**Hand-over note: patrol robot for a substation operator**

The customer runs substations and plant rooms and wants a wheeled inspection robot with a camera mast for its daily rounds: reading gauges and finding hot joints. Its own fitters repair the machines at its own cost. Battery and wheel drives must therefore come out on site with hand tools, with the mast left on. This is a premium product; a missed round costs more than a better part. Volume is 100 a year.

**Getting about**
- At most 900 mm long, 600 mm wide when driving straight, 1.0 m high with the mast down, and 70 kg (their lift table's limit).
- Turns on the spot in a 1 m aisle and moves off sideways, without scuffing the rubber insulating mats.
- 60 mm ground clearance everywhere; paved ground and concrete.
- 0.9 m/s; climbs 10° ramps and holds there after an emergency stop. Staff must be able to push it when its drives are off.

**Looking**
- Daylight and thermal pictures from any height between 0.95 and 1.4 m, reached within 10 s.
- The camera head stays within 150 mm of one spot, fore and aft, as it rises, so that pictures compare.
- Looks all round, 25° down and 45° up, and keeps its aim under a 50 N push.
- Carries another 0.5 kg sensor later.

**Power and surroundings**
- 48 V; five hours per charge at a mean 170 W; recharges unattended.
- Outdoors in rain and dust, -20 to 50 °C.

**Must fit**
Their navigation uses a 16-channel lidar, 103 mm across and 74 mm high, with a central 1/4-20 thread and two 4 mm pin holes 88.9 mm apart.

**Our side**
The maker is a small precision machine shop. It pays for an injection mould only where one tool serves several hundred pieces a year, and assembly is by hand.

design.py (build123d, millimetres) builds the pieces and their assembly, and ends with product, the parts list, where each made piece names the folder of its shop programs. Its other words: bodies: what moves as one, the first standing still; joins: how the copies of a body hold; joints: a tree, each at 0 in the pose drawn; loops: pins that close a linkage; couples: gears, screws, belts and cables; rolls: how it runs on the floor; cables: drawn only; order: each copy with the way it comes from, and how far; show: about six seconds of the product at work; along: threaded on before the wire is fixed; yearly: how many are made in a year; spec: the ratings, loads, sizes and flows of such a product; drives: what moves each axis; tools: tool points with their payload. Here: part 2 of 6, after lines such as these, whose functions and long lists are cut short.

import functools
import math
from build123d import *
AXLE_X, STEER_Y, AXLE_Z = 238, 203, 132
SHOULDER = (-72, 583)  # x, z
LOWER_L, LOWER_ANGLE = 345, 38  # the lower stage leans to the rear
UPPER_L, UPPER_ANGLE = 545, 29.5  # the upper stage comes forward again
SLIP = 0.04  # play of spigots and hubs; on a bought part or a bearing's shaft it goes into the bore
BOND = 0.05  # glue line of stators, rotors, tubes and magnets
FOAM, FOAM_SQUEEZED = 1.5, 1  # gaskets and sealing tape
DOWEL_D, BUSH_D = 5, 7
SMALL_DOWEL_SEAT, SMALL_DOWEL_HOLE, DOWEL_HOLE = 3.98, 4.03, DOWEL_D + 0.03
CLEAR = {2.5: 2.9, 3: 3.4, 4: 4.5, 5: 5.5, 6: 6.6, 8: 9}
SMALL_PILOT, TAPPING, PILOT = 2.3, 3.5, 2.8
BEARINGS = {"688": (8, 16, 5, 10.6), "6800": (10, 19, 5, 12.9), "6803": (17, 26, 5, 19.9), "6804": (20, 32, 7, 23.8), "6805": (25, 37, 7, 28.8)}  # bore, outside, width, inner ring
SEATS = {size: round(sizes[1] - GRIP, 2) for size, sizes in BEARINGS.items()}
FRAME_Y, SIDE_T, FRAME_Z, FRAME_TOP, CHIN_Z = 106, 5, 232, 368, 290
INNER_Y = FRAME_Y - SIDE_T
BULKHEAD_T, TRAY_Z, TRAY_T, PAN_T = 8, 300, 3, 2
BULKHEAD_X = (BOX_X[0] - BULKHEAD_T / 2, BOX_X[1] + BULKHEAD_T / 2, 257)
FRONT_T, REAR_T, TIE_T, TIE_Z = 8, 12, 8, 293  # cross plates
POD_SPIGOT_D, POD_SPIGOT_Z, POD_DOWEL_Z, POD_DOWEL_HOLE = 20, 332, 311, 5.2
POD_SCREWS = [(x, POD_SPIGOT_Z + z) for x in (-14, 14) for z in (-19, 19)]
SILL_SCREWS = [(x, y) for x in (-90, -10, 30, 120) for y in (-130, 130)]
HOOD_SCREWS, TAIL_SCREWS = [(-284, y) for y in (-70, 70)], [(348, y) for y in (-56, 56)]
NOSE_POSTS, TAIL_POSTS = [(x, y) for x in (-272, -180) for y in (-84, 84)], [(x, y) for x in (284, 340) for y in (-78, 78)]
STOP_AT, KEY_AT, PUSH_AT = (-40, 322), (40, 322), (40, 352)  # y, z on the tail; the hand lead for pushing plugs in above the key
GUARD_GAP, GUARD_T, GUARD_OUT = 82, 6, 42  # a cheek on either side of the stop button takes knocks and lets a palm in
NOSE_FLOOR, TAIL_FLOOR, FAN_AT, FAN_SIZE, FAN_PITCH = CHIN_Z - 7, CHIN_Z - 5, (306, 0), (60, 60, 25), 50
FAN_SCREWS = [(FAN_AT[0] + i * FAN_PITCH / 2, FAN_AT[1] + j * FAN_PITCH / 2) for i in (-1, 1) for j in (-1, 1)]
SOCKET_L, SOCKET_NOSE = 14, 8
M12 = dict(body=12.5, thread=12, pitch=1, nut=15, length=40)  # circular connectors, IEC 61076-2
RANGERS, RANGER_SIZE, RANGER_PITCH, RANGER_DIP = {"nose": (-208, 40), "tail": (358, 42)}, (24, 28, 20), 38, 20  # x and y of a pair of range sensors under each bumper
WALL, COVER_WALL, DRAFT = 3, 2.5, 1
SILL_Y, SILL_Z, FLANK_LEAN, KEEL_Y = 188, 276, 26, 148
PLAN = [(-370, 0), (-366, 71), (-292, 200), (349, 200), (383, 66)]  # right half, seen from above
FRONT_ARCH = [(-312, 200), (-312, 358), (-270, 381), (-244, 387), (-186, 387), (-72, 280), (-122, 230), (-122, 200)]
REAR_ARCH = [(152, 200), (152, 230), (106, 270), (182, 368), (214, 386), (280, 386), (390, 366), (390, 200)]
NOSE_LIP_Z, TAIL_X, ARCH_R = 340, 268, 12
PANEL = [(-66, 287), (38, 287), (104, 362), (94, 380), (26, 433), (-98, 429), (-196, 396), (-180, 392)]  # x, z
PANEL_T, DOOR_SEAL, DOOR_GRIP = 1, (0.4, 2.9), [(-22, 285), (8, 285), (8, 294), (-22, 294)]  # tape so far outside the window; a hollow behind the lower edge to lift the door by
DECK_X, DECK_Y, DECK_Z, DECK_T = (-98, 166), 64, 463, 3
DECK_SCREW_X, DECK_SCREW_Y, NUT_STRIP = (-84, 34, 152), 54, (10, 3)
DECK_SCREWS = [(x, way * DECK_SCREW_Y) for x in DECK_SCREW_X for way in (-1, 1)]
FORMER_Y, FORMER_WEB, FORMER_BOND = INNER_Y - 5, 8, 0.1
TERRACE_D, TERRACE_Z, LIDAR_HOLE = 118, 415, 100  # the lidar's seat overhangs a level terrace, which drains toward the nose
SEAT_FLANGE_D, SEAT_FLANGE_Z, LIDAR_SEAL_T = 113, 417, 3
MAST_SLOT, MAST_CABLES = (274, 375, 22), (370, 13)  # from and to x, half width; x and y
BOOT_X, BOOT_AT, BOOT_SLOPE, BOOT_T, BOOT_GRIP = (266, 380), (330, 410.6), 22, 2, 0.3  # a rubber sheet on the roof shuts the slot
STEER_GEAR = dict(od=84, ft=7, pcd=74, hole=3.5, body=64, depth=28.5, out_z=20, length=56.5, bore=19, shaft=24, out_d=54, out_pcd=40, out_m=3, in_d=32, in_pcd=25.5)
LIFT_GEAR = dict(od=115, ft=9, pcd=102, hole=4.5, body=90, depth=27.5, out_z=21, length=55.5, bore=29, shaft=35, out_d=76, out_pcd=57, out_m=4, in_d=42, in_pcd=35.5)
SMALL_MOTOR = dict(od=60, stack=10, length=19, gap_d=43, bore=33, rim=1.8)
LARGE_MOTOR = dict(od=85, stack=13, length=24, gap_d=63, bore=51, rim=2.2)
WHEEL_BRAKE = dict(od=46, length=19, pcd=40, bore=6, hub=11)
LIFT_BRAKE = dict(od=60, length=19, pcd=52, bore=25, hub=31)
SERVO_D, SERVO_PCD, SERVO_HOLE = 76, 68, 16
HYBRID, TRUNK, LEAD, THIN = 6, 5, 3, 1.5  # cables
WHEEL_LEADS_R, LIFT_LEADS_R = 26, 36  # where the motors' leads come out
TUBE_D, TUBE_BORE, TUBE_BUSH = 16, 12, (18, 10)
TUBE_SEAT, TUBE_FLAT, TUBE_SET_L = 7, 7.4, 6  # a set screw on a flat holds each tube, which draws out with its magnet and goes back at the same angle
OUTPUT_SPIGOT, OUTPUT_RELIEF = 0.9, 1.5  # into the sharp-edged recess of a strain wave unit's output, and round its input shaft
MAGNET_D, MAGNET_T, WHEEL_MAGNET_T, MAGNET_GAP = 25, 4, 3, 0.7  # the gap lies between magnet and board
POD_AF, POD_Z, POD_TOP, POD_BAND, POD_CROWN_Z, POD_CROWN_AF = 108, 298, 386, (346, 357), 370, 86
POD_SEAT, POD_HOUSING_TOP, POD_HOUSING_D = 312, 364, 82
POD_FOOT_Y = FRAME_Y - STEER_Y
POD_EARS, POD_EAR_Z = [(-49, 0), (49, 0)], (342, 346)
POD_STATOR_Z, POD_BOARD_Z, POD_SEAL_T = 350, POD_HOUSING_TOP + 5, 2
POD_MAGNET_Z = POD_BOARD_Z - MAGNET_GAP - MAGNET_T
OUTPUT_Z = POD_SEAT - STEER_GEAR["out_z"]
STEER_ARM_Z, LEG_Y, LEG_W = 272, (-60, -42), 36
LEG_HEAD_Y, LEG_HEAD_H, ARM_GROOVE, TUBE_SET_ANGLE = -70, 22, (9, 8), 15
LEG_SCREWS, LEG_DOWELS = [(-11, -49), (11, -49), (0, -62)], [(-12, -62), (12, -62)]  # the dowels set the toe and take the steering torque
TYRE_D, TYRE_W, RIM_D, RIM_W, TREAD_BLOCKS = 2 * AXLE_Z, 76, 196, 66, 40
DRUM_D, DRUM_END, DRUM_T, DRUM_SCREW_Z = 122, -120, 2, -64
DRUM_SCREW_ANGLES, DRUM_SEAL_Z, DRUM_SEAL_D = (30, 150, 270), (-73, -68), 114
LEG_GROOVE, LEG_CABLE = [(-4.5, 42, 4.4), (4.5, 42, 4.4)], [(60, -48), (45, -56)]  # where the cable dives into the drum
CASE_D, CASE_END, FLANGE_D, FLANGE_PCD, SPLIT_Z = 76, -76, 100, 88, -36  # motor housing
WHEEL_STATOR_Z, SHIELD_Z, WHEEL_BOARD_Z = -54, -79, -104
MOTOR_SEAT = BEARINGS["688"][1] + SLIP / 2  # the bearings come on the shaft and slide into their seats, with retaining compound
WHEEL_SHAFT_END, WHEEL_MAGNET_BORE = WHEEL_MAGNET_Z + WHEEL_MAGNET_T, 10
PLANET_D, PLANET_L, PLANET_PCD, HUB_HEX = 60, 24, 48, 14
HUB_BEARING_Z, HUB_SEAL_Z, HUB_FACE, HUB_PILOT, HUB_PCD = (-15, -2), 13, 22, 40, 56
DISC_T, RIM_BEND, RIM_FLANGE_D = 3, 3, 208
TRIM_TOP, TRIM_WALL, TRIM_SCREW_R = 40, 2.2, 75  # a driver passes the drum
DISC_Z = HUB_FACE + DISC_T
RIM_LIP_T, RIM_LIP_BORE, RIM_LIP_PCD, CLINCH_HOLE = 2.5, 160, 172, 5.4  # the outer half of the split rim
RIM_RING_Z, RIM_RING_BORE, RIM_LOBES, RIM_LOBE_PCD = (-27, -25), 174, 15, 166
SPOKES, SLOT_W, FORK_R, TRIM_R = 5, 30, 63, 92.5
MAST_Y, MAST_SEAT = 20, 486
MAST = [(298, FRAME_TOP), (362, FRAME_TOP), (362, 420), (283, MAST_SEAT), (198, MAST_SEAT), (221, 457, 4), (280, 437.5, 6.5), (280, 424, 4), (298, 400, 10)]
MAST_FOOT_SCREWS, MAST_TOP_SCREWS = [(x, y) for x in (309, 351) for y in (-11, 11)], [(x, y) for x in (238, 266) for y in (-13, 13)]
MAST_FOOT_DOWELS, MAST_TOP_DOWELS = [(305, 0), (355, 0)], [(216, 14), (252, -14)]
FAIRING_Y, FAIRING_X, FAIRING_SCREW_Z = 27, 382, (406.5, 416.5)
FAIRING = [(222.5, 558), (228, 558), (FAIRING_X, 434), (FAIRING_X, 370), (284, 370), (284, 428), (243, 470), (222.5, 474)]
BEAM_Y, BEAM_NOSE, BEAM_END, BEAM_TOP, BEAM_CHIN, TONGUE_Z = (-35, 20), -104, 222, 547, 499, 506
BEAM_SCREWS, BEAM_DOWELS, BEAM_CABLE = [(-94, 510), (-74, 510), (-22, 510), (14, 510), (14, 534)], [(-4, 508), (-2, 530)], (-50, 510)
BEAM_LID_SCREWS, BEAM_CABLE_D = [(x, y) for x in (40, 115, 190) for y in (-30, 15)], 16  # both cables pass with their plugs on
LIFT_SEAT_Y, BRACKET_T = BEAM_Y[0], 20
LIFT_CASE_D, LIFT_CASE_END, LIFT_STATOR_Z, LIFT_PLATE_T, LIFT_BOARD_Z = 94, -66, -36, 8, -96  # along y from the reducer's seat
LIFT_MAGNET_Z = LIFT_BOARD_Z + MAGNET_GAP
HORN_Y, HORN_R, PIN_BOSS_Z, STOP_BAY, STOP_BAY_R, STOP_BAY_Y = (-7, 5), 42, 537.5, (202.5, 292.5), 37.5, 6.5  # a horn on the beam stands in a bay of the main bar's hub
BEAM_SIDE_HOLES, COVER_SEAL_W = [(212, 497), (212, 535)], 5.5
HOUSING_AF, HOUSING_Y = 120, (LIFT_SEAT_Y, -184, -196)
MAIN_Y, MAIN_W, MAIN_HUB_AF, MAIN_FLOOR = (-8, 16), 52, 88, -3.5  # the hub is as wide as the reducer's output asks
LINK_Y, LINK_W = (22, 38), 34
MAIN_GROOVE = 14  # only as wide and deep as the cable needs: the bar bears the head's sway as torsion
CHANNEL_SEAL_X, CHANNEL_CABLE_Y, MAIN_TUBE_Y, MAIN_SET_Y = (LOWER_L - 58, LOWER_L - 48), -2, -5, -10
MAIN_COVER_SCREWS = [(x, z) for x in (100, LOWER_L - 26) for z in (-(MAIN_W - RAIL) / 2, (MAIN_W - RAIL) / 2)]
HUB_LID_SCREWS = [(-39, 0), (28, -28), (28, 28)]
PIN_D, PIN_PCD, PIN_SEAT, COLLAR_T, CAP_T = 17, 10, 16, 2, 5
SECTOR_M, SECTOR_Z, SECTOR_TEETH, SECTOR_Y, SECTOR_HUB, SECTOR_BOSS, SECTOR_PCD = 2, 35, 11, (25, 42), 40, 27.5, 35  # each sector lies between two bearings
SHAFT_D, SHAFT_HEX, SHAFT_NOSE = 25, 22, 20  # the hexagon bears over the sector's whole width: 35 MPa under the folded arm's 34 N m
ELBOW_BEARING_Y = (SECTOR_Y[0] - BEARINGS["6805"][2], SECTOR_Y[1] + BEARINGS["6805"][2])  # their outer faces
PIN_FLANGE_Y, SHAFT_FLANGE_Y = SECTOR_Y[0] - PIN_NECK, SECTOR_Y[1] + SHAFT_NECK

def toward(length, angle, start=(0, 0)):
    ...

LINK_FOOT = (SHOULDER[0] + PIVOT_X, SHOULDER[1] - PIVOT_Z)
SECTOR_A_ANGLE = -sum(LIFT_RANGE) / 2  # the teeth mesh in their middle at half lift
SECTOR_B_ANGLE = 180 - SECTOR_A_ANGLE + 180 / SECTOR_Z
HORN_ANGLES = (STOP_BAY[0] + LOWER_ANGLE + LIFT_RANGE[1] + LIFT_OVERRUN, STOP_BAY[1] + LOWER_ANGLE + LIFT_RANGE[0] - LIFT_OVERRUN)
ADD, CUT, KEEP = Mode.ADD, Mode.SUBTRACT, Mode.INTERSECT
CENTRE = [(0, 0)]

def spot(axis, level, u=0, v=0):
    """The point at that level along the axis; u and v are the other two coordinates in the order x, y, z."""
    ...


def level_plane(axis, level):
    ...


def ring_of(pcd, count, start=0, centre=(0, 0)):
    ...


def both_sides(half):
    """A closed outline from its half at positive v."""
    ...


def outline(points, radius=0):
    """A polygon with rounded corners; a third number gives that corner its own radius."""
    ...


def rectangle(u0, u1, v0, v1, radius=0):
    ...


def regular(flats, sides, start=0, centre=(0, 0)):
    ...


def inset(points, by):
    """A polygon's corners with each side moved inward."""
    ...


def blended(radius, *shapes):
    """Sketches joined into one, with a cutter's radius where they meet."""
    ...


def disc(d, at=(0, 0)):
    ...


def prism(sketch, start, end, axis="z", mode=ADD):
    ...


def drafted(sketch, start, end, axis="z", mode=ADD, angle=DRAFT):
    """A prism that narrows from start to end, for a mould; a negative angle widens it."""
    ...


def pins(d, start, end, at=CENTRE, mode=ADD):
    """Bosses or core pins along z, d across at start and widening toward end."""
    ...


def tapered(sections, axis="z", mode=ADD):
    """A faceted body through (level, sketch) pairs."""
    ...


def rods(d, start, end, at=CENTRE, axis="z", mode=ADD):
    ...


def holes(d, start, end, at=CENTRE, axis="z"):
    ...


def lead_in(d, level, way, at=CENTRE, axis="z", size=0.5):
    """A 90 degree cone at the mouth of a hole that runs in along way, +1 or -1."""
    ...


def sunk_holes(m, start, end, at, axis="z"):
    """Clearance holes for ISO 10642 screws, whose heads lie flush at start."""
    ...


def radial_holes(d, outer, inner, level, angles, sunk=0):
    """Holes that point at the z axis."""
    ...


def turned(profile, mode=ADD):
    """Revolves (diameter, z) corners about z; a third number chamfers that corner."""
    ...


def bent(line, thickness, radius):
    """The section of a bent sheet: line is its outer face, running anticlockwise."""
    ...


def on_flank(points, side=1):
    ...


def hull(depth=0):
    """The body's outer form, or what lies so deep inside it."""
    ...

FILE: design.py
def shell_former(span, screws, bridge_x, bridge_z):
    """Two walls that are bonded under the roof and shut the wheel arches, the bridge between them, and two feet that are screwed to the frame."""
    with BuildPart() as former:
        for (x, y), way in zip(screws, (-1, 1)):
            prism(rectangle(*span, way * FORMER_Y, way * INNER_Y), FRAME_TOP, DECK_Z)
            prism(rectangle(x - 3 - FORMER_WEB, x - 3, y, way * FORMER_Y) + disc(12, (x, y)), FRAME_TOP, DECK_Z)
        prism(rectangle(bridge_x, bridge_x + FORMER_WEB, -FORMER_Y, FORMER_Y), bridge_z, DECK_Z)
        add(hull(WALL + FORMER_BOND), mode=KEEP)
        holes(4, FRAME_TOP, FRAME_TOP + 8, screws)  # for heat-set inserts
    return former.part


def make_nose_former():
    return shell_former((-310, -160), HOOD_SCREWS, HOOD_SCREWS[0][0] - 3 - FORMER_WEB, FRAME_TOP)


def make_tail_former():
    return shell_former((176, TAIL_SCREWS[0][0] - 3), TAIL_SCREWS, 200, 432)


def make_nut_strip():
    """It is bonded under the roof, and takes three of the deck plate's screws."""
    width, thickness = NUT_STRIP
    with BuildPart() as strip:
        prism(rectangle(DECK_SCREW_X[0] - 5, DECK_SCREW_X[-1] + 5, -width / 2, width / 2, 3), 0, thickness)
        holes(3, 0, thickness, [(x, 0) for x in DECK_SCREW_X])
    return strip.part


def make_lidar_seal():
    """Closed-cell foam at its free thickness; the seat's flange squeezes it by a third."""
    with BuildPart() as ring:
        prism(disc(SEAT_FLANGE_D - 1) - disc(LIDAR_HOLE + 1), 0, LIDAR_SEAL_T)
    return ring.part


BOOT_PLACE = Pos(BOOT_AT[0], 0, BOOT_AT[1]) * Rot(0, BOOT_SLOPE, 0)


def make_mast_boot():
    """Its rim is bonded to the roof; it grips the mast and, behind a slit each, the two cables, and yields as the shell grows."""
    def down_slope(x):
        return (x - BOOT_AT[0]) / math.cos(math.radians(BOOT_SLOPE)) - BOOT_T / 2 * math.tan(math.radians(BOOT_SLOPE))

    front, back, cables = (down_slope(x) for x in (MAST[6][0] + BOOT_GRIP, MAST[1][0] - BOOT_GRIP, MAST_CABLES[0]))
    with BuildPart() as boot:
        prism(rectangle(*map(down_slope, BOOT_X), -FAIRING_Y, FAIRING_Y, 4), 0, BOOT_T)
        prism(rectangle(front, back, BOOT_GRIP - MAST_Y, MAST_Y - BOOT_GRIP), 0, BOOT_T, mode=CUT)
        for d, y in ((TRUNK, -MAST_CABLES[1]), (HYBRID, MAST_CABLES[1])):
            prism(disc(d - BOOT_GRIP, (cables, y)) + rectangle(back, cables, y - 0.2, y + 0.2), 0, BOOT_T, mode=CUT)
    return boot.part


def make_sill(side=1):
    """The skirt under the flank, with the walls that shut it toward the wheels."""
    rim, near = [FRONT_ARCH[6], FRONT_ARCH[5], (-164, 366), (180, 366), REAR_ARCH[2], REAR_ARCH[1]], side * (FRAME_Y + 3)
    hollow = [(x, 380 if z > 360 else 220 if z < 240 else z) for x, z in inset(rim, COVER_WALL)]
    hollow[2:4] = (hollow[2][0] - 17.5, 380), (hollow[3][0] + 12.5, 380)
    screws = [(x, y) for x, y in SILL_SCREWS if y * side > 0]
    with BuildPart() as room:
        prism(outline(hollow), 0, side * 220, "y")
        add(hull(WALL), mode=KEEP)
        for x, y in screws:
            prism(rectangle(x - 5, x + 5, y - side * 5, side * 175, 2), FRAME_Z - 9, FRAME_Z + 14, mode=CUT)
    with BuildPart() as under_shell:
        prism(rectangle(-200, 200, 0, side * 220), SILL_Z - 0.3, 380)
        add(hull(WALL + 0.6), mode=CUT)
    with BuildPart() as sill:
        prism(outline(rim), near, side * 220, "y")
        add(hull(), mode=KEEP)
        add([room.part, under_shell.part], mode=CUT)
        holes(PILOT, FRAME_Z, FRAME_Z + 12, screws)
    return sill.part


def make_side_panel(side=1):
    """Drawn on the flank, its outside at z = 0."""
    with BuildPart() as panel:
        prism(outline(on_flank(PANEL, side), 4), -PANEL_T, 0)
    return panel.part


def make_deck_plate():
    with BuildPart() as deck:
        prism(rectangle(*DECK_X, -DECK_Y, DECK_Y, 15), DECK_Z, DECK_Z + DECK_T)
        sunk_holes(3, DECK_Z + DECK_T, DECK_Z, DECK_SCREWS)
    return deck.part


def bumper_posts(posts, floor, top):
    rods(13, floor, top, posts)
    holes(8.5, floor, top - 4, posts)
    holes(CLEAR[4], top - 4, top, posts)


def ranger_places(end):
    x, y = RANGERS[end]
    return [(x, -y), (x, y)]


def ranger_screws(end):
    return [(x, y + way * RANGER_PITCH / 2) for x, y in ranger_places(end) for way in (-1, 1)]


def ranger_seats(end, floor):
    rods(9, floor, floor + 12, ranger_screws(end))
    holes(PILOT, floor, floor + 12, ranger_screws(end))
    holes(14, floor, floor + 3, ranger_places(end))


def make_nose_bumper():
    floor, top, back = NOSE_FLOOR, NOSE_LIP_Z - 0.5, FRONT_ARCH[0][0]
    upper = both_sides([(PLAN[0][0] + 1, 0), (PLAN[1][0] + 1, PLAN[1][1]), (-320, 148), (back, 150)])
    lower = both_sides([(PLAN[0][0] + 9, 0), (PLAN[1][0] + 9, PLAN[1][1] - 4), (-316, 138), (back + 8, 139)])
    with BuildPart() as bumper:
        tapered([(floor, outline(lower)), (top, outline(upper))])
        tapered([(floor + 3, outline(inset(lower, 2.5))), (top, outline(inset(upper, 2.5)))], mode=CUT)
        prism(rectangle(back - 8, back + 12, -FRAME_Y - 1, FRAME_Y + 1), floor + 3, top, mode=CUT)
        prism(rectangle(back, -180, -FRAME_Y, FRAME_Y), floor, floor + 3)  # floor under the frame's chin
        prism(rectangle(-182, BULKHEAD_X[0] - BULKHEAD_T / 2 - 1, 1 - INNER_Y, INNER_Y - 1), floor, floor + 3)
        bumper_posts(NOSE_POSTS, floor, FRAME_TOP - FRONT_T)
        ranger_seats("nose", floor)
        with Locations((-282, 0, floor)):  # the cooling air leaves downward
            with GridLocations(0, 5, 1, 23):
                Box(36, 2.5, 8, mode=CUT)
    return bumper.part


def make_tail_bumper():
    floor, top, face = TAIL_FLOOR, FRAME_TOP - 0.5, PLAN[-1][0] - 1
    rim = both_sides([(TAIL_X + 1, FRAME_Y + 7), (face - 12, FRAME_Y + 7), (face, PLAN[-1][1])])
    with BuildPart() as bumper:
        prism(outline(rim), floor, top)
        cheek = outline([(face - 12, floor), (face, floor), (face + GUARD_OUT, STOP_AT[1] - 20, 8), (face + GUARD_OUT, STOP_AT[1] + 20, 8), (face + 2, top - 4), (face - 12, top - 4)])
        for way in (-1, 1):
            prism(cheek, STOP_AT[0] + way * GUARD_GAP / 2, STOP_AT[0] + way * (GUARD_GAP / 2 + GUARD_T), "y")
        prism(outline([(TAIL_X if x < 300 else x, y) for x, y in inset(rim, 3)]), floor + 3, top, mode=CUT)
        bumper_posts(TAIL_POSTS, floor, FRAME_TOP - REAR_T)
        ranger_seats("tail", floor)
        holes(22.4, face - 3, face, [STOP_AT, KEY_AT], "x")  # 22 mm panel holes, IEC 60947-5-1
        rods(18, face - SOCKET_L, face, [PUSH_AT], "x")  # boss for the hand lead's socket
        holes(M12["body"] + 0.1, face - SOCKET_L, face, [PUSH_AT], "x")
        holes(3, floor, floor + 3, [(face - 14, 0)])  # drain
        holes(CLEAR[3] + 0.4, floor, floor + 3, FAN_SCREWS)
        for k in range(-4, 5):  # the fan's inlet
            reach = round(math.sqrt(28 ** 2 - (6 * k) ** 2))
            prism(rectangle(FAN_AT[0] - reach, FAN_AT[0] + reach, 6 * k - 2, 6 * k + 2, 1), floor, floor + 3, mode=CUT)
    return bumper.part


# ================================================================ steering pod
def make_pod_housing():
    gear, motor, top = STEER_GEAR, SMALL_MOTOR, POD_HOUSING_TOP
    foot = outline([(-24, POD_FOOT_Y, 2), (24, POD_FOOT_Y, 2), (24, POD_FOOT_Y + 18, 1), (-24, POD_FOOT_Y + 18, 1)])
    half = [(24, POD_FOOT_Y, 2), (24, POD_FOOT_Y + 18, 1), (14, POD_FOOT_Y + 18, 8.5), (14, 0)]
    neck = [*half, *[(-x, *rest) for x, *rest in reversed(half)]]
    with BuildPart() as housing:
        prism(blended(8.5, disc(POD_HOUSING_D), outline(neck)), POD_SEAT, top)
        prism(foot, POD_SPIGOT_Z - 30, POD_SEAT)
        prism(blended(8.5, disc(POD_HOUSING_D), rectangle(POD_EARS[0][0] - 5, POD_EARS[1][0] + 5, -5, 5, 4.5)), *POD_EAR_Z)
        rods(POD_SPIGOT_D - SLIP, POD_FOOT_Y - 4, POD_FOOT_Y, [(0, POD_SPIGOT_Z)], "y")
        chamfer(housing.edges().filter_by(GeomType.CIRCLE).group_by(Axis.Y)[0], 0.5)
        holes(gear["body"] + SLIP, POD_SEAT, POD_SEAT + gear["depth"] + 1)
        holes(motor["od"] - 3, POD_SEAT, top)
        holes(motor["od"] + BOND, POD_STATOR_Z, top)
        lead_in(gear["body"] + SLIP, POD_SEAT, 1)
        lead_in(motor["od"] + BOND, top, -1)
        holes(3, POD_SEAT, POD_SEAT + 8, ring_of(gear["pcd"], 12, 15))
        holes(3, top, top - 9, ring_of(SERVO_PCD, 3, 90))
        holes(CLEAR[3], *POD_EAR_Z, POD_EARS)
        prism(rectangle(-8.5, 8.5, CABLE_HOOD_Y + 4, -42, 8.4), POD_SPIGOT_Z - 7, top, mode=CUT)  # cable well
        holes(12, POD_FOOT_Y - 4, CABLE_HOOD_Y + 14, [(0, POD_SPIGOT_Z)], "y")
        holes(6, POD_FOOT_Y, POD_FOOT_Y + 15, POD_SCREWS, "y")
        holes(DOWEL_D, POD_FOOT_Y, POD_FOOT_Y + 12, [(0, POD_DOWEL_Z)], "y")
    return housing.part


def pod_hexagon(flats):
    return outline(regular(flats, 6), 3)


CUP_RIM, CUP_FOOT_AF = POD_BAND[0] + 2, POD_AF - 1.6
CAP_EDGE = [(-120, POD_HOUSING_TOP + 0.5), (-62, POD_HOUSING_TOP + 0.5), (-58, POD_BAND[0]), (90, POD_BAND[0])]  # y, z
CABLE_HOOD_Y = -66  # it ends outside the wheel arch, so that the cap lifts off with the shell on


def pod_cup_form():
    with BuildPart() as form:
        tapered([(POD_Z, pod_hexagon(CUP_FOOT_AF - 8)), (POD_Z + 4, pod_hexagon(CUP_FOOT_AF)), (CUP_RIM, pod_hexagon(POD_AF))])
        pins(6.2, POD_EAR_Z[0] - 3, POD_Z, POD_EARS, CUT)
    return form.part


def cup_notch(mode):
    drafted(rectangle(-15, 15, -70, -45), POD_SEAT - 0.5, CUP_RIM, mode=mode, angle=-3)


def make_pod_cup():
    with BuildPart() as room:
        tapered([(POD_Z + COVER_WALL, pod_hexagon(CUP_FOOT_AF - 10)), (POD_Z + 5, pod_hexagon(CUP_FOOT_AF - 2 * COVER_WALL)), (CUP_RIM, pod_hexagon(POD_AF - 2 * COVER_WALL))])
        pins(9.6, POD_EAR_Z[0], POD_Z, POD_EARS, CUT)
    with BuildPart() as cup:
        add(pod_cup_form())
        add(room.part, mode=CUT)
        holes(CLEAR[3], POD_Z, POD_EAR_Z[0], POD_EARS)
        holes(STEER_GEAR["body"] + 1.5, POD_Z, POD_Z + COVER_WALL)
        cup_notch(CUT)
    return cup.part


def cable_hood(depth=0):
    with BuildPart() as hood:
        drafted(rectangle(depth - 26, 26 - depth, CABLE_HOOD_Y + depth, -36, 3), POD_BAND[0], POD_TOP)
        prism(outline([(-30, POD_Z), (-30, POD_TOP - depth), (-56, POD_TOP - depth), (POD_FOOT_Y, POD_TOP - 11 - depth), (POD_FOOT_Y, POD_Z)]), -30, 30, "x", KEEP)
    return hood.part


def below_pod_cap():
    with BuildPart() as room:
        prism(outline([*CAP_EDGE, (CAP_EDGE[-1][0], POD_Z), (CAP_EDGE[0][0], POD_Z)]), -90, 90, "x")
    return room.part


def pod_cap_form():
    with BuildPart() as form:
        tapered([(POD_BAND[0], pod_hexagon(POD_AF + 4.4)), (POD_BAND[1], pod_hexagon(POD_AF + 4))])
        tapered([(POD_BAND[1], pod_hexagon(POD_AF + 0.4)), (POD_CROWN_Z, pod_hexagon(POD_AF)), (POD_TOP, pod_hexagon(POD_CROWN_AF))])
        add(cable_hood())
        add(below_pod_cap(), mode=CUT)
    return form.part


def make_pod_cap():
    inner, rim = POD_AF - 2 * COVER_WALL, CUP_RIM + 0.3
    with BuildPart() as room:
        prism(pod_hexagon(POD_AF + 0.6), POD_BAND[0], rim)
        tapered([(rim, pod_hexagon(inner + 2.4)), (POD_CROWN_Z - 1, pod_hexagon(inner)), (POD_TOP - 2, pod_hexagon(POD_CROWN_AF - 3))])
        add(cable_hood(2))
        pins(6, POD_EAR_Z[1], POD_TOP, POD_EARS, CUT)
    with BuildPart() as cap:
        add(pod_cap_form())
        add(room.part, mode=CUT)
        holes(SMALL_PILOT, POD_EAR_Z[1], POD_EAR_Z[1] + 20, POD_EARS)
    return cap.part


def make_pod_seal():
    """A rubber sheet on the housing's top; its rim wipes the cap and the cable hood, and shuts motor and board off from below."""
    with BuildPart() as seal:
        prism(blended(2, pod_hexagon(POD_AF - 4), rectangle(-24, 24, CABLE_HOOD_Y + 2, -30, 3)), POD_HOUSING_TOP, POD_HOUSING_TOP + POD_SEAL_T)
        holes(SERVO_PCD + 7, POD_HOUSING_TOP, POD_TOP)
        holes(6.2, POD_HOUSING_TOP, POD_TOP, POD_EARS)
        prism(rectangle(-8.5, 8.5, CABLE_HOOD_Y + 5, -44, 8.4), POD_HOUSING_TOP, POD_TOP, mode=CUT)
    return seal.part


def make_steering_rotor_hub():
    gear, seat = STEER_GEAR, SMALL_MOTOR["bore"] - BOND
    with BuildPart() as hub:
        turned([(gear["in_d"] + SLIP, -3, 0.3), (37, -3, 0.3), (37, 2.5), (seat, 2.5), (seat, 12.5, 0.3), (gear["bore"], 12.5), (gear["bore"], 0), (gear["in_d"] + SLIP, 0)])
        holes(CLEAR[3], 0, 12.5, ring_of(gear["in_pcd"], 6))
    return hub.part


def cable_tube(length):
    """It guards the leads and carries the encoder's magnet; its foot stands on z = 0."""
    with BuildPart() as tube:
        turned([(TUBE_BORE, 0, 0.3), (TUBE_D, 0, 0.3), (TUBE_D, length, 0.3), (TUBE_BORE, length, 0.3)])
        prism(rectangle(TUBE_FLAT, TUBE_D, -5, 5), 0, TUBE_SEAT, mode=CUT)
    return tube.part


def output_spigot(gear):
    """Centres a steering arm or bar, whose face is z = 0, on a strain wave unit's output."""
    outside = gear["shaft"] + 5 - SLIP / 2
    with BuildPart(mode=Mode.PRIVATE) as spigot:
        turned([(0, 0), (outside, 0), (outside, OUTPUT_SPIGOT, 0.2), (0, OUTPUT_SPIGOT)])
    return spigot.part


TUBE_FOOT_Z = OUTPUT_Z - 9
TUBE_SET_Z = TUBE_FOOT_Z + TUBE_SEAT / 2


def make_steering_tube():
    return cable_tube(POD_MAGNET_Z + MAGNET_T - TUBE_FOOT_Z)


def make_steering_arm(set_screw=True):
    gear, top = STEER_GEAR, OUTPUT_Z
    with BuildPart() as arm:
        prism(blended(8.5, disc(60), rectangle(-LEG_W / 2, LEG_W / 2, LEG_HEAD_Y, 0, 3)), STEER_ARM_Z, top)
        add(Pos(0, 0, top) * output_spigot(gear))
        holes(gear["shaft"] + OUTPUT_RELIEF, top - OUTPUT_RELIEF, top + OUTPUT_SPIGOT)
        holes(TUBE_D + SLIP, TUBE_FOOT_Z, top)
        lead_in(TUBE_D + SLIP, top - OUTPUT_RELIEF, -1)
        if set_screw:
            radial_holes(CLEAR[3], 31, TUBE_D, TUBE_SET_Z, [TUBE_SET_ANGLE])
            radial_holes(3, TUBE_D, TUBE_FLAT, TUBE_SET_Z, [TUBE_SET_ANGLE])
        holes(TUBE_BORE, STEER_ARM_Z, top)
        holes(CLEAR[3], STEER_ARM_Z, top, ring_of(gear["out_pcd"], 12))
        holes(6.5, STEER_ARM_Z, OUTPUT_Z - 8, ring_of(gear["out_pcd"], 12))
        holes(CLEAR[6], STEER_ARM_Z, top, LEG_SCREWS)
        holes(11, STEER_ARM_Z + 13, top, LEG_SCREWS)
        holes(DOWEL_D, STEER_ARM_Z, STEER_ARM_Z + 9, LEG_DOWELS)
        prism(rectangle(-ARM_GROOVE[0] / 2, ARM_GROOVE[0] / 2, LEG_Y[1] - 8, 0, 4.4), STEER_ARM_Z, STEER_ARM_Z + ARM_GROOVE[1], mode=CUT)  # cable groove
    return arm.part


def leg_groove(top):
    return outline([*LEG_GROOVE, *[(x, top) for x, *rest in reversed(LEG_GROOVE)]])


def make_carrier_leg():
    """About the wheel's axis, z outward and y upward."""
    top, spigot = STEER_ARM_Z - AXLE_Z, DRUM_D - 2 * DRUM_T - 0.4
    with BuildPart() as leg:
        prism(blended(12, disc(DRUM_D), rectangle(-LEG_W / 2, LEG_W / 2, 0, top)), *LEG_Y)
        prism(rectangle(-LEG_W / 2, LEG_W / 2, top - LEG_HEAD_H, top), LEG_HEAD_Y, LEG_Y[0])
        rods(spigot, DRUM_SEAL_Z[1], LEG_Y[0])
        rods(DRUM_SEAL_D, *DRUM_SEAL_Z)  # bed of the sealing tape
        prism(disc(100) + disc(16, (0, 46)), DRUM_SEAL_Z[0], LEG_Y[1] - 10, mode=CUT)
        holes(CASE_D + SLIP, *LEG_Y)
        lead_in(CASE_D + SLIP, LEG_Y[1], -1)
        holes(CLEAR[5], *LEG_Y, ring_of(FLANGE_PCD, 6))
        prism(leg_groove(top + 1), LEG_Y[1] - 11, LEG_Y[1], mode=CUT)
        holes(6, top, top - 16, LEG_SCREWS, "y")
        holes(DOWEL_HOLE, top, top - 10, LEG_DOWELS, "y")
        radial_holes(3, spigot / 2, spigot / 2 - 6.5, DRUM_SCREW_Z, DRUM_SCREW_ANGLES)
    return leg.part


# ================================================================ wheel drive
def make_drum():
    r, lip = DRUM_D / 2, LEG_Y[0] - 0.3
    with BuildPart() as drum:
        revolve(Plane.XZ * bent([(0, DRUM_END), (r, DRUM_END), (r, lip)], DRUM_T, 4), Axis.Z)
        radial_holes(CLEAR[3], r + 1, r - 4, DRUM_SCREW_Z, DRUM_SCREW_ANGLES)
    return drum.part


def make_wheel_motor_housing():
    stator, face = SMALL_MOTOR["od"] + BOND, LEG_Y[1]
    wall = face - 6
    with BuildPart() as housing:
        turned([(stator, CASE_END, 0.5), (CASE_D, CASE_END, 0.5), (CASE_D, face), (FLANGE_D, face, 0.5), (FLANGE_D, SPLIT_Z, 0.5), (PLANET_D + SLIP, SPLIT_Z, 0.5), (PLANET_D + SLIP, face),
                (13.5, face), (13.5, wall + 5), (MOTOR_SEAT, wall + 5), (MOTOR_SEAT, wall, 0.3), (57, wall), (57, WHEEL_STATOR_Z), (stator, WHEEL_STATOR_Z)])
        holes(CLEAR[5], face, SPLIT_Z, ring_of(FLANGE_PCD, 6))
        sunk_holes(3, wall, face, ring_of(PLANET_PCD, 4, 45))
        holes(3, CASE_END, CASE_END + 9, ring_of(SERVO_PCD, 3, 90))
    return housing.part


def make_hub_housing():
    (inner, outer), seat, nose = HUB_BEARING_Z, SEATS["6805"], HUB_SEAL_Z
    with BuildPart() as housing:
        turned([(PLANET_D + SLIP, SPLIT_Z, 0.5), (FLANGE_D, SPLIT_Z, 0.5), (FLANGE_D, SPLIT_Z + 8, 0.5), (67, SPLIT_Z + 8), (67, inner + 4, 2), (48, inner + 4), (48, nose, 0.5), (40, nose, 0.5),
                (40, outer + 7.5), (seat, outer + 7.5, 0.3), (seat, outer), (34, outer), (34, inner + 7), (seat, inner + 7), (seat, inner, 0.3), (PLANET_D + SLIP, inner)])
        holes(5, SPLIT_Z, SPLIT_Z + 8, ring_of(FLANGE_PCD, 6))
    return housing.part


def make_end_shield():
    inside = CASE_END + 4
    with BuildPart() as shield:
        turned([(13.5, SHIELD_Z), (CASE_D, SHIELD_Z, 0.5), (CASE_D, CASE_END), (SMALL_MOTOR["od"], CASE_END), (SMALL_MOTOR["od"], inside, 0.5), (MOTOR_SEAT, inside, 0.3), (MOTOR_SEAT, inside - 5), (13.5, inside - 5)])
        holes(CLEAR[3], SHIELD_Z, CASE_END, ring_of(SERVO_PCD, 3, 90))
        holes(3, SHIELD_Z, inside, ring_of(WHEEL_BRAKE["pcd"], 3, 30))
        holes(BUSH_D, SHIELD_Z, inside, [(WHEEL_LEADS_R, 0)])
    return shield.part


def make_wheel_motor_shaft():
    seat, rear, front, end = SMALL_MOTOR["bore"] - BOND, CASE_END + 4.2, LEG_Y[1] - 6, 6 - SLIP
    with BuildPart() as shaft:
        turned([(0, WHEEL_SHAFT_END), (end, WHEEL_SHAFT_END, 0.3), (end, rear - 6), (8, rear - 6, 0.3), (8, rear), (10.4, rear), (10.4, WHEEL_STATOR_Z - 10), (seat, WHEEL_STATOR_Z - 10, 0.5), (seat, WHEEL_STATOR_Z),
                (35, WHEEL_STATOR_Z), (35, WHEEL_STATOR_Z + 2), (10.4, WHEEL_STATOR_Z + 2), (10.4, front), (8, front), (8, front + 5.5, 0.3), (end, front + 5.5), (end, front + 15, 0.3), (0, front + 15)])
        for start, stop in ((WHEEL_SHAFT_END, SHIELD_Z), (front + 7, front + 15)):  # flats for the brake and the sun gear
            prism(rectangle(2.5, 4, -4, 4), start, stop, mode=CUT)
        holes(2.5, WHEEL_SHAFT_END, WHEEL_SHAFT_END + 7.5)
    return shaft.part


def make_magnet_carrier():
    """It comes off the motor shaft with one screw, and frees the brake."""
    seat, hub, floor = WHEEL_MAGNET_BORE - BOND, WHEEL_BRAKE["hub"], WHEEL_MAGNET_T
    with BuildPart() as carrier:
        turned([(0, 0), (seat, 0, 0.3), (seat, floor), (hub, floor), (hub, floor + 6, 0.3), (WHEEL_BRAKE["bore"], floor + 6, 0.3), (WHEEL_BRAKE["bore"], floor), (0, floor)])
        sunk_holes(2.5, 0, floor, CENTRE)
    return carrier.part

def make_wheel_hub():
    inner, outer = HUB_BEARING_Z
    stub = inner - 13
    with BuildPart() as hub:
        turned([(0, stub), (17, stub), (17, inner - 2.8), (25, inner - 2.8, 0.5), (25, inner - 1.3), (23.9, inner - 1.3), (23.9, inner), (25, inner), (25, outer + 7), (28, outer + 7, 0.5), (28, HUB_FACE - 7),
                (68, HUB_FACE - 7, 0.5), (68, HUB_FACE, 0.5), (HUB_PILOT - 0.5, HUB_FACE), (HUB_PILOT - 0.5, HUB_FACE + 4, 0.5), (18, HUB_FACE + 4), (18, 0), (0, 0)])
        prism(disc(20) - outline(regular(HUB_HEX - 0.16, 6)), stub, inner - 2.8, mode=CUT)  # drives in the reducer's socket
        holes(6, HUB_FACE - 7, HUB_FACE, WHEEL_SCREWS)
    return hub.part


TRIM_SCREWS, WHEEL_SCREWS, RIM_LIP_SCREWS = ring_of(2 * TRIM_SCREW_R, SPOKES, 36), ring_of(HUB_PCD, SPOKES, 54), ring_of(RIM_LIP_PCD, SPOKES, 2)


def make_rim():
    r, half, t = RIM_D / 2, RIM_W / 2, DISC_T
    with BuildPart() as rim:
        revolve(Plane.XZ * outline([(HUB_PILOT / 2, DISC_Z), (r, DISC_Z, RIM_BEND + t), (r, -half, RIM_BEND), (RIM_FLANGE_D / 2, -half), (RIM_FLANGE_D / 2, -half - t),
                                    (r - t, -half - t, RIM_BEND + t), (r - t, HUB_FACE, RIM_BEND), (HUB_PILOT / 2, HUB_FACE)]), Axis.Z)
        holes(CLEAR[6], HUB_FACE, DISC_Z, WHEEL_SCREWS)
        holes(CLEAR[3], HUB_FACE, DISC_Z, TRIM_SCREWS)
        holes(CLINCH_HOLE, HUB_FACE, DISC_Z, RIM_LIP_SCREWS)
        holes(22, HUB_FACE, DISC_Z, ring_of(160, SPOKES, 54) + ring_of(152, SPOKES, 90))
    return rim.part


def make_rim_lip():
    """Seat and flange for the tyre's outer bead; it is screwed on once the tyre is in place."""
    half, wall = RIM_W / 2, RIM_D - 2 * RIM_LIP_T
    with BuildPart() as lip:
        turned([(RIM_LIP_BORE, DISC_Z), (RIM_D, DISC_Z, 1), (RIM_D, half), (RIM_FLANGE_D, half, 0.8), (RIM_FLANGE_D, half + RIM_LIP_T, 0.5), (wall, half + RIM_LIP_T, 0.5),
                (wall, DISC_Z + RIM_LIP_T), (RIM_LIP_BORE, DISC_Z + RIM_LIP_T)])
        holes(CLEAR[4], DISC_Z, DISC_Z + RIM_LIP_T, RIM_LIP_SCREWS)
    return lip.part


def make_rim_ring():
    """The lobed ring that stiffens the rim's open side."""
    lobes = ring_of(RIM_LOBE_PCD, RIM_LOBES, 48)
    with BuildPart() as ring:
        prism(disc(RIM_D - 2 * DISC_T - 0.2) - disc(RIM_RING_BORE), *RIM_RING_Z)
        rods(14, *RIM_RING_Z, lobes)
        holes(6.5, *RIM_RING_Z, lobes)
    return ring.part


TRIM_LIP_Z, TRIM_RELIEF_Z = RIM_W / 2 + RIM_LIP_T + 0.4, DISC_Z + RIM_LIP_T + 2.7


def trim_blank():
    with BuildPart() as blank:
        turned([(0, TRIM_TOP), (2 * TRIM_R, TRIM_TOP - 1), (RIM_D + 11.6, TRIM_TOP - 1, 1.5), (RIM_D + 12, TRIM_LIP_Z), (RIM_D - 6.6, TRIM_LIP_Z), (RIM_D - 7, TRIM_RELIEF_Z),
                (RIM_LIP_BORE - 0.8, TRIM_RELIEF_Z), (RIM_LIP_BORE - 1.2, DISC_Z), (80, DISC_Z), (72, DISC_Z + 4), (0, DISC_Z + 4)])
    return blank.part


def trim_openings(wall=0):
    """The slots between five Y spokes and the facets of their star, or what lies a wall's thickness round them."""
    edge = SLOT_W / 2
    slot, fork = both_sides([(21, 0), (40, 7), (54, edge), (100, edge)]), both_sides([(FORK_R, 0), (FORK_R + 1, 7), (100, 33)])
    facet, hollow = both_sides([(22, 0), (41, 15), (58, 10)]), both_sides([(30, 0), (38, 6), (41, 5)])
    with BuildPart() as openings:
        for k in range(SPOKES):
            along, between = (Rot(0, 0, 90 + (k + half) * 360 / SPOKES) for half in (0, 0.5))
            for turn, points in ((along, slot), (between, fork)):
                tapered([(z, turn * outline(inset(points, (TRIM_TOP - z) * math.tan(math.radians(3 * DRAFT)) - wall))) for z in (DISC_Z, TRIM_TOP)])
            tapered([(TRIM_TOP - 5.5 - 1.3 * wall, between * outline(hollow)), (TRIM_TOP - 1.3 * wall, between * outline(facet))])
        if not wall:
            turned([(0, DISC_Z), (2 * TRIM_R - 1, DISC_Z), (2 * TRIM_R, TRIM_TOP), (0, TRIM_TOP)], KEEP)
    return openings.part


def make_wheel_trim():
    """Hollow spokes round a star, and a lip that covers the rim's flange."""
    with BuildPart() as room:
        turned([(0, DISC_Z), (2 * TRIM_R, DISC_Z), (2 * TRIM_R - 1, TRIM_TOP - 1 - TRIM_WALL), (0, TRIM_TOP - 1 - TRIM_WALL)])
        add(trim_openings(TRIM_WALL), mode=CUT)
        pins(6, DISC_Z, TRIM_TOP, TRIM_SCREWS, CUT)
    with BuildPart() as trim:
        add(trim_blank())
        add([trim_openings(), room.part], mode=CUT)
        holes(SMALL_PILOT, DISC_Z, DISC_Z + 10.6, TRIM_SCREWS)
        prism(rectangle(-3, 3, -FORK_R - 3, 3 - FORK_R), DISC_Z, DISC_Z + 1, mode=CUT)  # the gate's scar lies in here
    return trim.part


def make_tyre():
    r, half, bead, bore = TYRE_D / 2, TYRE_W / 2, RIM_W / 2, RIM_D / 2 - 2.2  # stretched onto the rim
    with BuildPart() as tyre:
        with BuildSketch(Plane.XZ) as section:
            with BuildLine():
                for way in (-1, 1):
                    Polyline((bore, 0), (bore, way * (bead - 3)), (RIM_D / 2 + 2, way * bead), (RIM_D / 2 + 6.5, way * bead), (RIM_D / 2 + 7.5, way * half), (r - 13, way * half))
                    ThreePointArc((r - 13, way * half), (r - 5.5, way * (half - 3)), (r - 2, way * (half - 10)))
                ThreePointArc((r - 2, 10 - half), (r, 0), (r - 2, half - 10))
            make_face()
            with Locations((r, -16), (r, 0), (r, 16)):
                Rectangle(8, 3, mode=CUT)
        revolve(axis=Axis.Z)
        with BuildPart(mode=Mode.PRIVATE) as sipes:
            for way in (-1, 1):
                prism(outline([(r - 2.6, way * 17), (r - 4, way * 28), (r - 12, way * 36.5), (r - 12, way * 40), (r + 1, way * 40), (r + 1, way * 17)]), -1, 1, "y")  # shoulder blocks
            prism(outline([(0, 0), (12, 15), (14.5, 15), (2.5, 0), (14.5, -15), (12, -15)]), r - 3, r + 1, "x")  # arrows in the crown
        add([Rot(0, 0, 360 * k / TREAD_BLOCKS) * s for k in range(TREAD_BLOCKS) for s in sipes.solids()], mode=CUT)
    return tyre.part


# ================================================================ mast, beam and shoulder
def make_mast():
    with BuildPart() as mast:
        prism(outline(MAST), -MAST_Y, MAST_Y, "y")
        prism(outline([(298, 434), (314, 398), (342, 398), (342, 420), (298, 457)], 6.5), -MAST_Y, MAST_Y, "y", CUT)
        holes(8, FRAME_TOP, FRAME_TOP + 22, MAST_FOOT_SCREWS)
        holes(6, MAST_SEAT, MAST_SEAT - 14, MAST_TOP_SCREWS)
        holes(DOWEL_D, FRAME_TOP, FRAME_TOP + 9, MAST_FOOT_DOWELS)
        holes(DOWEL_D, MAST_SEAT, MAST_SEAT - 9, MAST_TOP_DOWELS)
        holes(4, MAST[1][0], MAST[1][0] - 12, [(0, z) for z in FAIRING_SCREW_Z], "x")
    return mast.part


def make_fairing():
    back = MAST[1][0]
    with BuildPart() as fairing:
        prism(outline(FAIRING), -FAIRING_Y, FAIRING_Y, "y")
        chamfer([e for e in fairing.edges() if abs(e.center().Y) > FAIRING_Y - 0.1 and e.center().X > 300 and e.center().Z > 380], 3)
        room = [(200, 360), (200, 555), (227, 555), (FAIRING_X - 3, 432.5), (FAIRING_X - 3, 360)]
        prism(outline(room), 3.5 - FAIRING_Y, FAIRING_Y - 3.5, "y", CUT)
        prism(rectangle(-6, 6, FAIRING_SCREW_Z[0] - 6, FAIRING_SCREW_Z[1] + 6, 3), back, FAIRING_X - 1, "x")
        holes(CLEAR[4], back, FAIRING_X, [(0, z) for z in FAIRING_SCREW_Z], "x")
        add(hull(-BOOT_T - 0.4), mode=CUT)
    return fairing.part


def make_beam():
    low, (near, far) = MAST_SEAT, BEAM_Y
    side = [(BEAM_NOSE, BEAM_CHIN), (0, BEAM_CHIN, 9), (22, low), (BEAM_END, low), (BEAM_END, BEAM_TOP), (-18, BEAM_TOP), (-34, 535), (-54, 522, 20), (BEAM_NOSE, 522, 3)]
    front, rear = ([toward(r, angle, SHOULDER) for r in (HORN_R, (SHOULDER[1] - z) / -math.sin(math.radians(angle)))] for angle, z in zip(HORN_ANGLES, (PIN_BOSS_Z - 5, PIN_BOSS_Z)))
    back, toe = [(-80, 520), (-24, 520), (-24, 542.5), (-31, PIN_BOSS_Z, 8.5)], [(-66, 522, 8.5), (-80, 522)]
    with BuildPart() as beam:
        prism(outline(side), near, far, "y")
        chamfer([e for e in beam.edges().filter_by(Axis.X) if e.center().Z > BEAM_TOP - 0.1], 4)
        prism(outline([*back, (-50, PIN_BOSS_Z, 8), *toe]), HORN_Y[0], far, "y")  # leaves 8 round the link's pin
        prism(outline([*back, (*rear[1], 6.5), (*rear[0], 1), (*front[0], 1), (*front[1], 6.5), *toe]), *HORN_Y, "y")  # stops the lift both ways
        prism(outline([(BEAM_END - 1, low), (274, low), (274, TONGUE_Z), (BEAM_END, TONGUE_Z, 10.5), (BEAM_END, BEAM_TOP - 10), (BEAM_END - 1, BEAM_TOP - 10)]), -MAST_Y, far, "y")  # lies on the mast
        prism(rectangle(30, 208, near + 10, far - 10, 10.5), low, BEAM_TOP - 6, mode=CUT)  # hollow from below
        prism(rectangle(-66, 50, near + 17, -2, 6.5), low, BEAM_CABLE[1] + BEAM_CABLE_D / 2 + 0.5, mode=CUT)
        prism(rectangle(190, 290, -7, 7, 6.5), low, low + 12, mode=CUT)
        holes(BEAM_CABLE_D, near, near + 24, [BEAM_CABLE], "y")
        holes(6, near, near + 14.5, BEAM_SCREWS, "y")
        holes(DOWEL_D, near, near + 9, BEAM_DOWELS, "y")
        holes(PIN_D, far, far - PIN_SEAT - 1, [LINK_FOOT], "y")
        lead_in(PIN_D, far, -1, [LINK_FOOT], "y")
        holes(CLEAR[6], low, TONGUE_Z, MAST_TOP_SCREWS)
        holes(DOWEL_HOLE, low, low + 10, MAST_TOP_DOWELS)
        holes(3, low, low + 9, BEAM_LID_SCREWS)
        holes(3, near, near + 8, BEAM_SIDE_HOLES, "y")
    return beam.part


def make_beam_lid():
    with BuildPart() as lid:
        prism(rectangle(26, 196, BEAM_Y[0] + 0.5, BEAM_Y[1] - 0.5, 3), MAST_SEAT - 1.5, MAST_SEAT)
        holes(CLEAR[3], MAST_SEAT - 1.5, MAST_SEAT, BEAM_LID_SCREWS)
    return lid.part


def shoulder_octagon(flats):
    return regular(flats, 8, 22.5, SHOULDER)


LIFT_CASE_SCREWS = ring_of(LIFT_GEAR["pcd"], 6, 15)
COVER_SCREW_ANGLES = (45, 225)


def make_shoulder_bracket():
    near, far = LIFT_SEAT_Y - BRACKET_T, LIFT_SEAT_Y
    o = shoulder_octagon(HOUSING_AF - 4.6)
    rim = [o[0], o[1], o[2], o[3], o[4], (BEAM_NOSE, o[5][1] + o[5][0] - BEAM_NOSE, 9), (BEAM_NOSE, BEAM_CHIN, 3), (26, BEAM_CHIN, 3), (26, BEAM_TOP - 3, 3), (o[7][0], BEAM_TOP - 3, 9)]
    with BuildPart() as bracket:
        prism(outline(rim), near + COVER_SEAL_W, far, "y")
        prism(outline([(*p, *own[2:]) for p, own in zip(inset(rim, FOAM_SQUEEZED - 0.3), rim)]), near, near + COVER_SEAL_W, "y")  # bed of the cover's sealing tape
        holes(LIFT_GEAR["body"] + SLIP, near, far, [SHOULDER], "y")
        lead_in(LIFT_GEAR["body"] + SLIP, far, -1, [SHOULDER], "y")
        holes(4, far, far - 14, ring_of(LIFT_GEAR["pcd"], 12, 0, SHOULDER), "y")
        holes(4, near, near + 13, [(SHOULDER[0] + u, SHOULDER[1] + v) for u, v in LIFT_CASE_SCREWS], "y")
        holes(CLEAR[6], near, far, BEAM_SCREWS, "y")
        holes(11, near, near + 6.5, BEAM_SCREWS, "y")
        holes(DOWEL_HOLE, near, far, BEAM_DOWELS, "y")
        holes(BEAM_CABLE_D, near, far, [BEAM_CABLE], "y")
        for angle in COVER_SCREW_ANGLES:
            with Locations(Plane(spot("y", (near + far) / 2, *toward(HOUSING_AF / 2 - 2.3, angle, SHOULDER)), z_dir=spot("y", 0, *toward(1, angle)))):
                Cylinder(1.5, 16, mode=CUT)
    return bracket.part


def make_shoulder_motor_housing():
    gear, stator, face = LIFT_GEAR, LARGE_MOTOR["od"] + BOND, -BRACKET_T
    with BuildPart() as housing:
        turned([(gear["body"] + SLIP, face, 0.5), (112, face, 0.5), (112, face - 6, 0.5), (LIFT_CASE_D, face - 6), (LIFT_CASE_D, LIFT_CASE_END, 0.5), (86, LIFT_CASE_END, 0.3), (86, LIFT_CASE_END + LIFT_PLATE_T),
                (stator, LIFT_CASE_END + LIFT_PLATE_T), (stator, LIFT_STATOR_Z), (81.5, LIFT_STATOR_Z), (81.5, face - 8), (gear["body"] + SLIP, face - 8)])
        holes(CLEAR[4], face - 6, face, LIFT_CASE_SCREWS)
        radial_holes(CLEAR[3], LIFT_CASE_D / 2 + 1, 40, LIFT_CASE_END + LIFT_PLATE_T / 2, BRAKE_PLATE_ANGLES)
    return housing.part


BRAKE_PLATE_ANGLES = (45, 165, 285)


def make_brake_plate():
    top = LIFT_CASE_END + LIFT_PLATE_T
    with BuildPart() as plate:
        turned([(34, LIFT_CASE_END), (86 - SLIP, LIFT_CASE_END, 0.3), (86 - SLIP, top, 0.3), (34, top)])
        holes(3, LIFT_CASE_END, top, ring_of(LIFT_BRAKE["pcd"], 3, 30) + ring_of(SERVO_PCD, 3, 90))
        holes(BUSH_D, LIFT_CASE_END, top, [(LIFT_LEADS_R, 0)])
        radial_holes(3, 43, 34, LIFT_CASE_END + LIFT_PLATE_T / 2, BRAKE_PLATE_ANGLES)
    return plate.part


LIFT_INPUT_Z = LIFT_GEAR["out_z"] + 1 - LIFT_GEAR["length"]


def make_shoulder_rotor_shaft():
    gear, seat, neck = LIFT_GEAR, LARGE_MOTOR["bore"] - BOND, LIFT_BRAKE["bore"] - SLIP
    face, end = LIFT_INPUT_Z - 16, LIFT_CASE_END - LIFT_BRAKE["length"]
    with BuildPart() as shaft:
        turned([(gear["in_d"] + SLIP, LIFT_INPUT_Z + 3, 0.3), (55, LIFT_INPUT_Z + 3, 0.5), (55, LIFT_STATOR_Z), (seat, LIFT_STATOR_Z), (seat, face, 0.4), (neck, face), (neck, end, 0.4),
                (TUBE_BUSH[0], end, 0.4), (TUBE_BUSH[0], end + TUBE_BUSH[1]), (17, end + TUBE_BUSH[1]), (17, LIFT_INPUT_Z), (gear["in_d"] + SLIP, LIFT_INPUT_Z)])
        holes(CLEAR[3], face, LIFT_INPUT_Z, ring_of(gear["in_pcd"], 6))
        prism(rectangle(neck / 2 - 0.5, neck, -8, 8), end, LIFT_CASE_END, mode=CUT)  # flat for the brake's hub
    return shaft.part


def make_shoulder_tube():
    return cable_tube(MAIN_TUBE_Y - LIFT_SEAT_Y - LIFT_MAGNET_Z)


CAP_FACET = [(30, 7), (27, 10), (-21, 10), (-24, 7), (-24, -7), (-21, -10), (27, -10), (30, -7)]


def make_shoulder_cover():
    (inner, shoulder, end), (sx, sz) = HOUSING_Y, SHOULDER
    foot = LIFT_SEAT_Y - BRACKET_T - 0.5
    duct = [(BEAM_CABLE[0] - 13, sz - 50), (BEAM_CABLE[0] - 13, BEAM_CHIN + 1), (BEAM_CABLE[0] + 13, BEAM_CHIN + 1), (BEAM_CABLE[0] + 13, sz - 40)]
    with BuildPart() as cover:
        tapered([(inner, outline(shoulder_octagon(HOUSING_AF), 2)), (shoulder, outline(shoulder_octagon(HOUSING_AF), 2)), (end, outline(shoulder_octagon(HOUSING_AF - 16), 2))], "y")
        tapered([(end + 0.01, outline(shoulder_octagon(HOUSING_AF - 24))), (end - 6, outline([(sx + u, sz + v) for u, v in CAP_FACET]))], "y")  # faceted cap
        prism(outline(duct, 2), foot, foot - 42, "y")  # cable duct
        tapered([(inner, outline(shoulder_octagon(HOUSING_AF - 4))), (shoulder + 1, outline(shoulder_octagon(HOUSING_AF - 4))), (end + 2.5, outline(shoulder_octagon(HOUSING_AF - 19)))], "y", CUT)
        prism(outline(inset(duct, 2)), foot, foot - 40, "y", CUT)
        prism(rectangle(BEAM_NOSE - 10, 0, BEAM_CHIN - 5, 562), foot, inner, "y", CUT)
        for angle in COVER_SCREW_ANGLES:
            with Locations(Plane(spot("y", LIFT_SEAT_Y - BRACKET_T / 2, *toward(HOUSING_AF / 2, angle, SHOULDER)), z_dir=spot("y", 0, *toward(1, angle)))):
                Cylinder(CLEAR[3] / 2, 8, mode=CUT)
    return cover.part


# ================================================================ bars, elbow and post
def eyes(centres, near, far):
    """Seats for two 6803 bearings, one from each face."""
    outside, width = SEATS["6803"], BEARINGS["6803"][2]
    holes(round(outside) - 2.4, near, far, centres, "y")
    for level, way in ((near, 1), (far, -1)):
        holes(outside, level, level + way * width, centres, "y")
        lead_in(outside, level, way, centres, "y", 0.3)


def bar_outline(length, width):
    with BuildSketch(mode=Mode.PRIVATE) as sketch:
        with Locations((length / 2, 0)):
            SlotCenterToCenter(length, width)
    return sketch.sketch


SECTOR_SCREWS, SECTOR_DOWELS = ring_of(SECTOR_PCD, 6, 30), ring_of(SECTOR_PCD, 3)
MAIN_SECTOR_SCREWS, MAIN_SECTOR_DOWELS = (ring_of(SECTOR_PCD, count, start + SECTOR_A_ANGLE - LOWER_ANGLE, (LOWER_L, 0)) for count, start in ((6, 30), (3, 0)))
TOP_SHAFT_SCREWS, TOP_SHAFT_DOWELS = (ring_of(SECTOR_PCD, count, start + SECTOR_B_ANGLE - 180 + UPPER_ANGLE) for count, start in ((6, 30), (3, 0)))


def stop_bay():
    """The hollow in the hub's rim, whose ends meet the beam's horn."""
    (start, end), middle = STOP_BAY, sum(STOP_BAY) / 2
    with BuildSketch(mode=Mode.PRIVATE) as sketch:
        with BuildLine():
            ThreePointArc(*[toward(STOP_BAY_R, angle) for angle in (start, middle, end)])
            Polyline(toward(STOP_BAY_R, end), toward(60, end), toward(80, middle), toward(60, start), toward(STOP_BAY_R, start))
        make_face()
        fillet(sketch.vertices().sort_by_distance((0, 0, 0))[:2], 4.2)
    return sketch.sketch


def make_main_bar():
    gear, (near, far), tip = LIFT_GEAR, MAIN_Y, (LOWER_L, 0)
    face, room = LIFT_SEAT_Y + gear["out_z"], MAIN_GROOVE / 2
    with BuildPart() as bar:
        prism(blended(12, outline(regular(MAIN_HUB_AF, 8, 22.5), 3), bar_outline(LOWER_L, MAIN_W)), near, far, "y")
        rods(gear["out_d"] + 5, face, near, axis="y")
        prism(stop_bay(), face, STOP_BAY_Y, "y", CUT)
        rods(29, far, ELBOW_BEARING_Y[0], [tip], "y")
        add(level_plane("y", face) * output_spigot(gear))
        holes(gear["shaft"] + OUTPUT_RELIEF, face - OUTPUT_SPIGOT, face + OUTPUT_RELIEF, axis="y")
        holes(TUBE_D + SLIP, face, MAIN_TUBE_Y, axis="y")
        lead_in(TUBE_D + SLIP, face + OUTPUT_RELIEF, 1, axis="y")
        holes(CLEAR[3], -MAIN_HUB_AF / 2, -TUBE_D, [(MAIN_SET_Y, 0)], "x")
        holes(3, -TUBE_D, -TUBE_FLAT, [(MAIN_SET_Y, 0)], "x")
        holes(TUBE_BORE, face, far, axis="y")
        prism(blended(6.5, disc(68), rectangle(0, 66, -7, 7, 6.5)), MAIN_FLOOR, far, "y", CUT)  # screw heads and cables
        holes(CLEAR[4], face, far, ring_of(gear["out_pcd"], 12, 15), "y")
        prism(rectangle(46, LOWER_L - 34, -room, room, 6.5), near, near + MAIN_GROOVE, "y", CUT)  # cable channel
        notch = outline([tip, toward(60, -100, tip), toward(80, -45, tip), toward(60, 10, tip)])
        prism(blended(6.5, disc(43.5, tip), rectangle(LOWER_L - 50, LOWER_L, -room, room)) + notch, near, PIN_FLANGE_Y, "y", CUT)
        holes(SHAFT_D + SLIP, near, ELBOW_BEARING_Y[0], [tip], "y")
        lead_in(SHAFT_D + SLIP, PIN_FLANGE_Y, 1, [tip], "y")
        holes(4, PIN_FLANGE_Y, far, MAIN_SECTOR_SCREWS, "y")
        holes(SMALL_DOWEL_SEAT, PIN_FLANGE_Y, far, MAIN_SECTOR_DOWELS, "y")
        holes(CLEAR[4], -MAIN_W / 2, 0, [(CHANNEL_SEAL_X[1] + 3, 2)])  # rain that enters at the tip leaves above the channel's seal
        with Locations(Plane(spot("y", 0, *toward(STOP_BAY_R - 2, sum(STOP_BAY) / 2)), z_dir=spot("y", 0, *toward(1, sum(STOP_BAY) / 2)))):
            Cylinder(CLEAR[4] / 2, 6, mode=CUT)  # the hub's drain
        holes(3, near, near + 9, MAIN_COVER_SCREWS, "y")
        holes(3, far, far - 9, HUB_LID_SCREWS, "y")
    return bar.part


def make_main_bar_cover():
    near = MAIN_Y[0]
    with BuildPart() as cover:
        prism(outline(both_sides([(44, MAIN_W / 2), (LOWER_L + 12, MAIN_W / 2), (LOWER_L + MAIN_W / 2, 12)]), 3), near - 2.5, near, "y")
        tapered([(near - 2.5, rectangle(48, LOWER_L - 4, -9, 18)), (near - 5.5, rectangle(50, LOWER_L - 7, -8, 16))], "y")
        sunk_holes(3, near - 2.5, near, MAIN_COVER_SCREWS, "y")
    return cover.part


def make_hub_lid():
    far = MAIN_Y[1]
    with BuildPart() as lid:
        prism(outline(regular(MAIN_HUB_AF - 1, 8, 22.5), 3) + rectangle(0, 72, -13, 13, 6), far, far + 2.5, "y")
        tapered([(far + 2.5, disc(54)), (far + 5, disc(50))], "y")
        prism(disc(44) - disc(22), far + 2, far + 5, "y", CUT)
        sunk_holes(3, far + 2.5, far, HUB_LID_SCREWS, "y")
    return lid.part


def make_lower_link():
    near, far = LINK_Y
    pocket = (LOWER_L - 48 - 2 * 4) / 3
    with BuildPart() as bar:
        prism(bar_outline(LOWER_L, LINK_W), near, far, "y")
        eyes([(0, 0), (LOWER_L, 0)], near, far)
        for k in range(3):
            start = 24 + k * (pocket + 4)
            prism(rectangle(start, start + pocket, 3.5 - LINK_W / 2, LINK_W / 2 - 3.5, 6.5), near + 3, far, "y", CUT)
    return bar.part
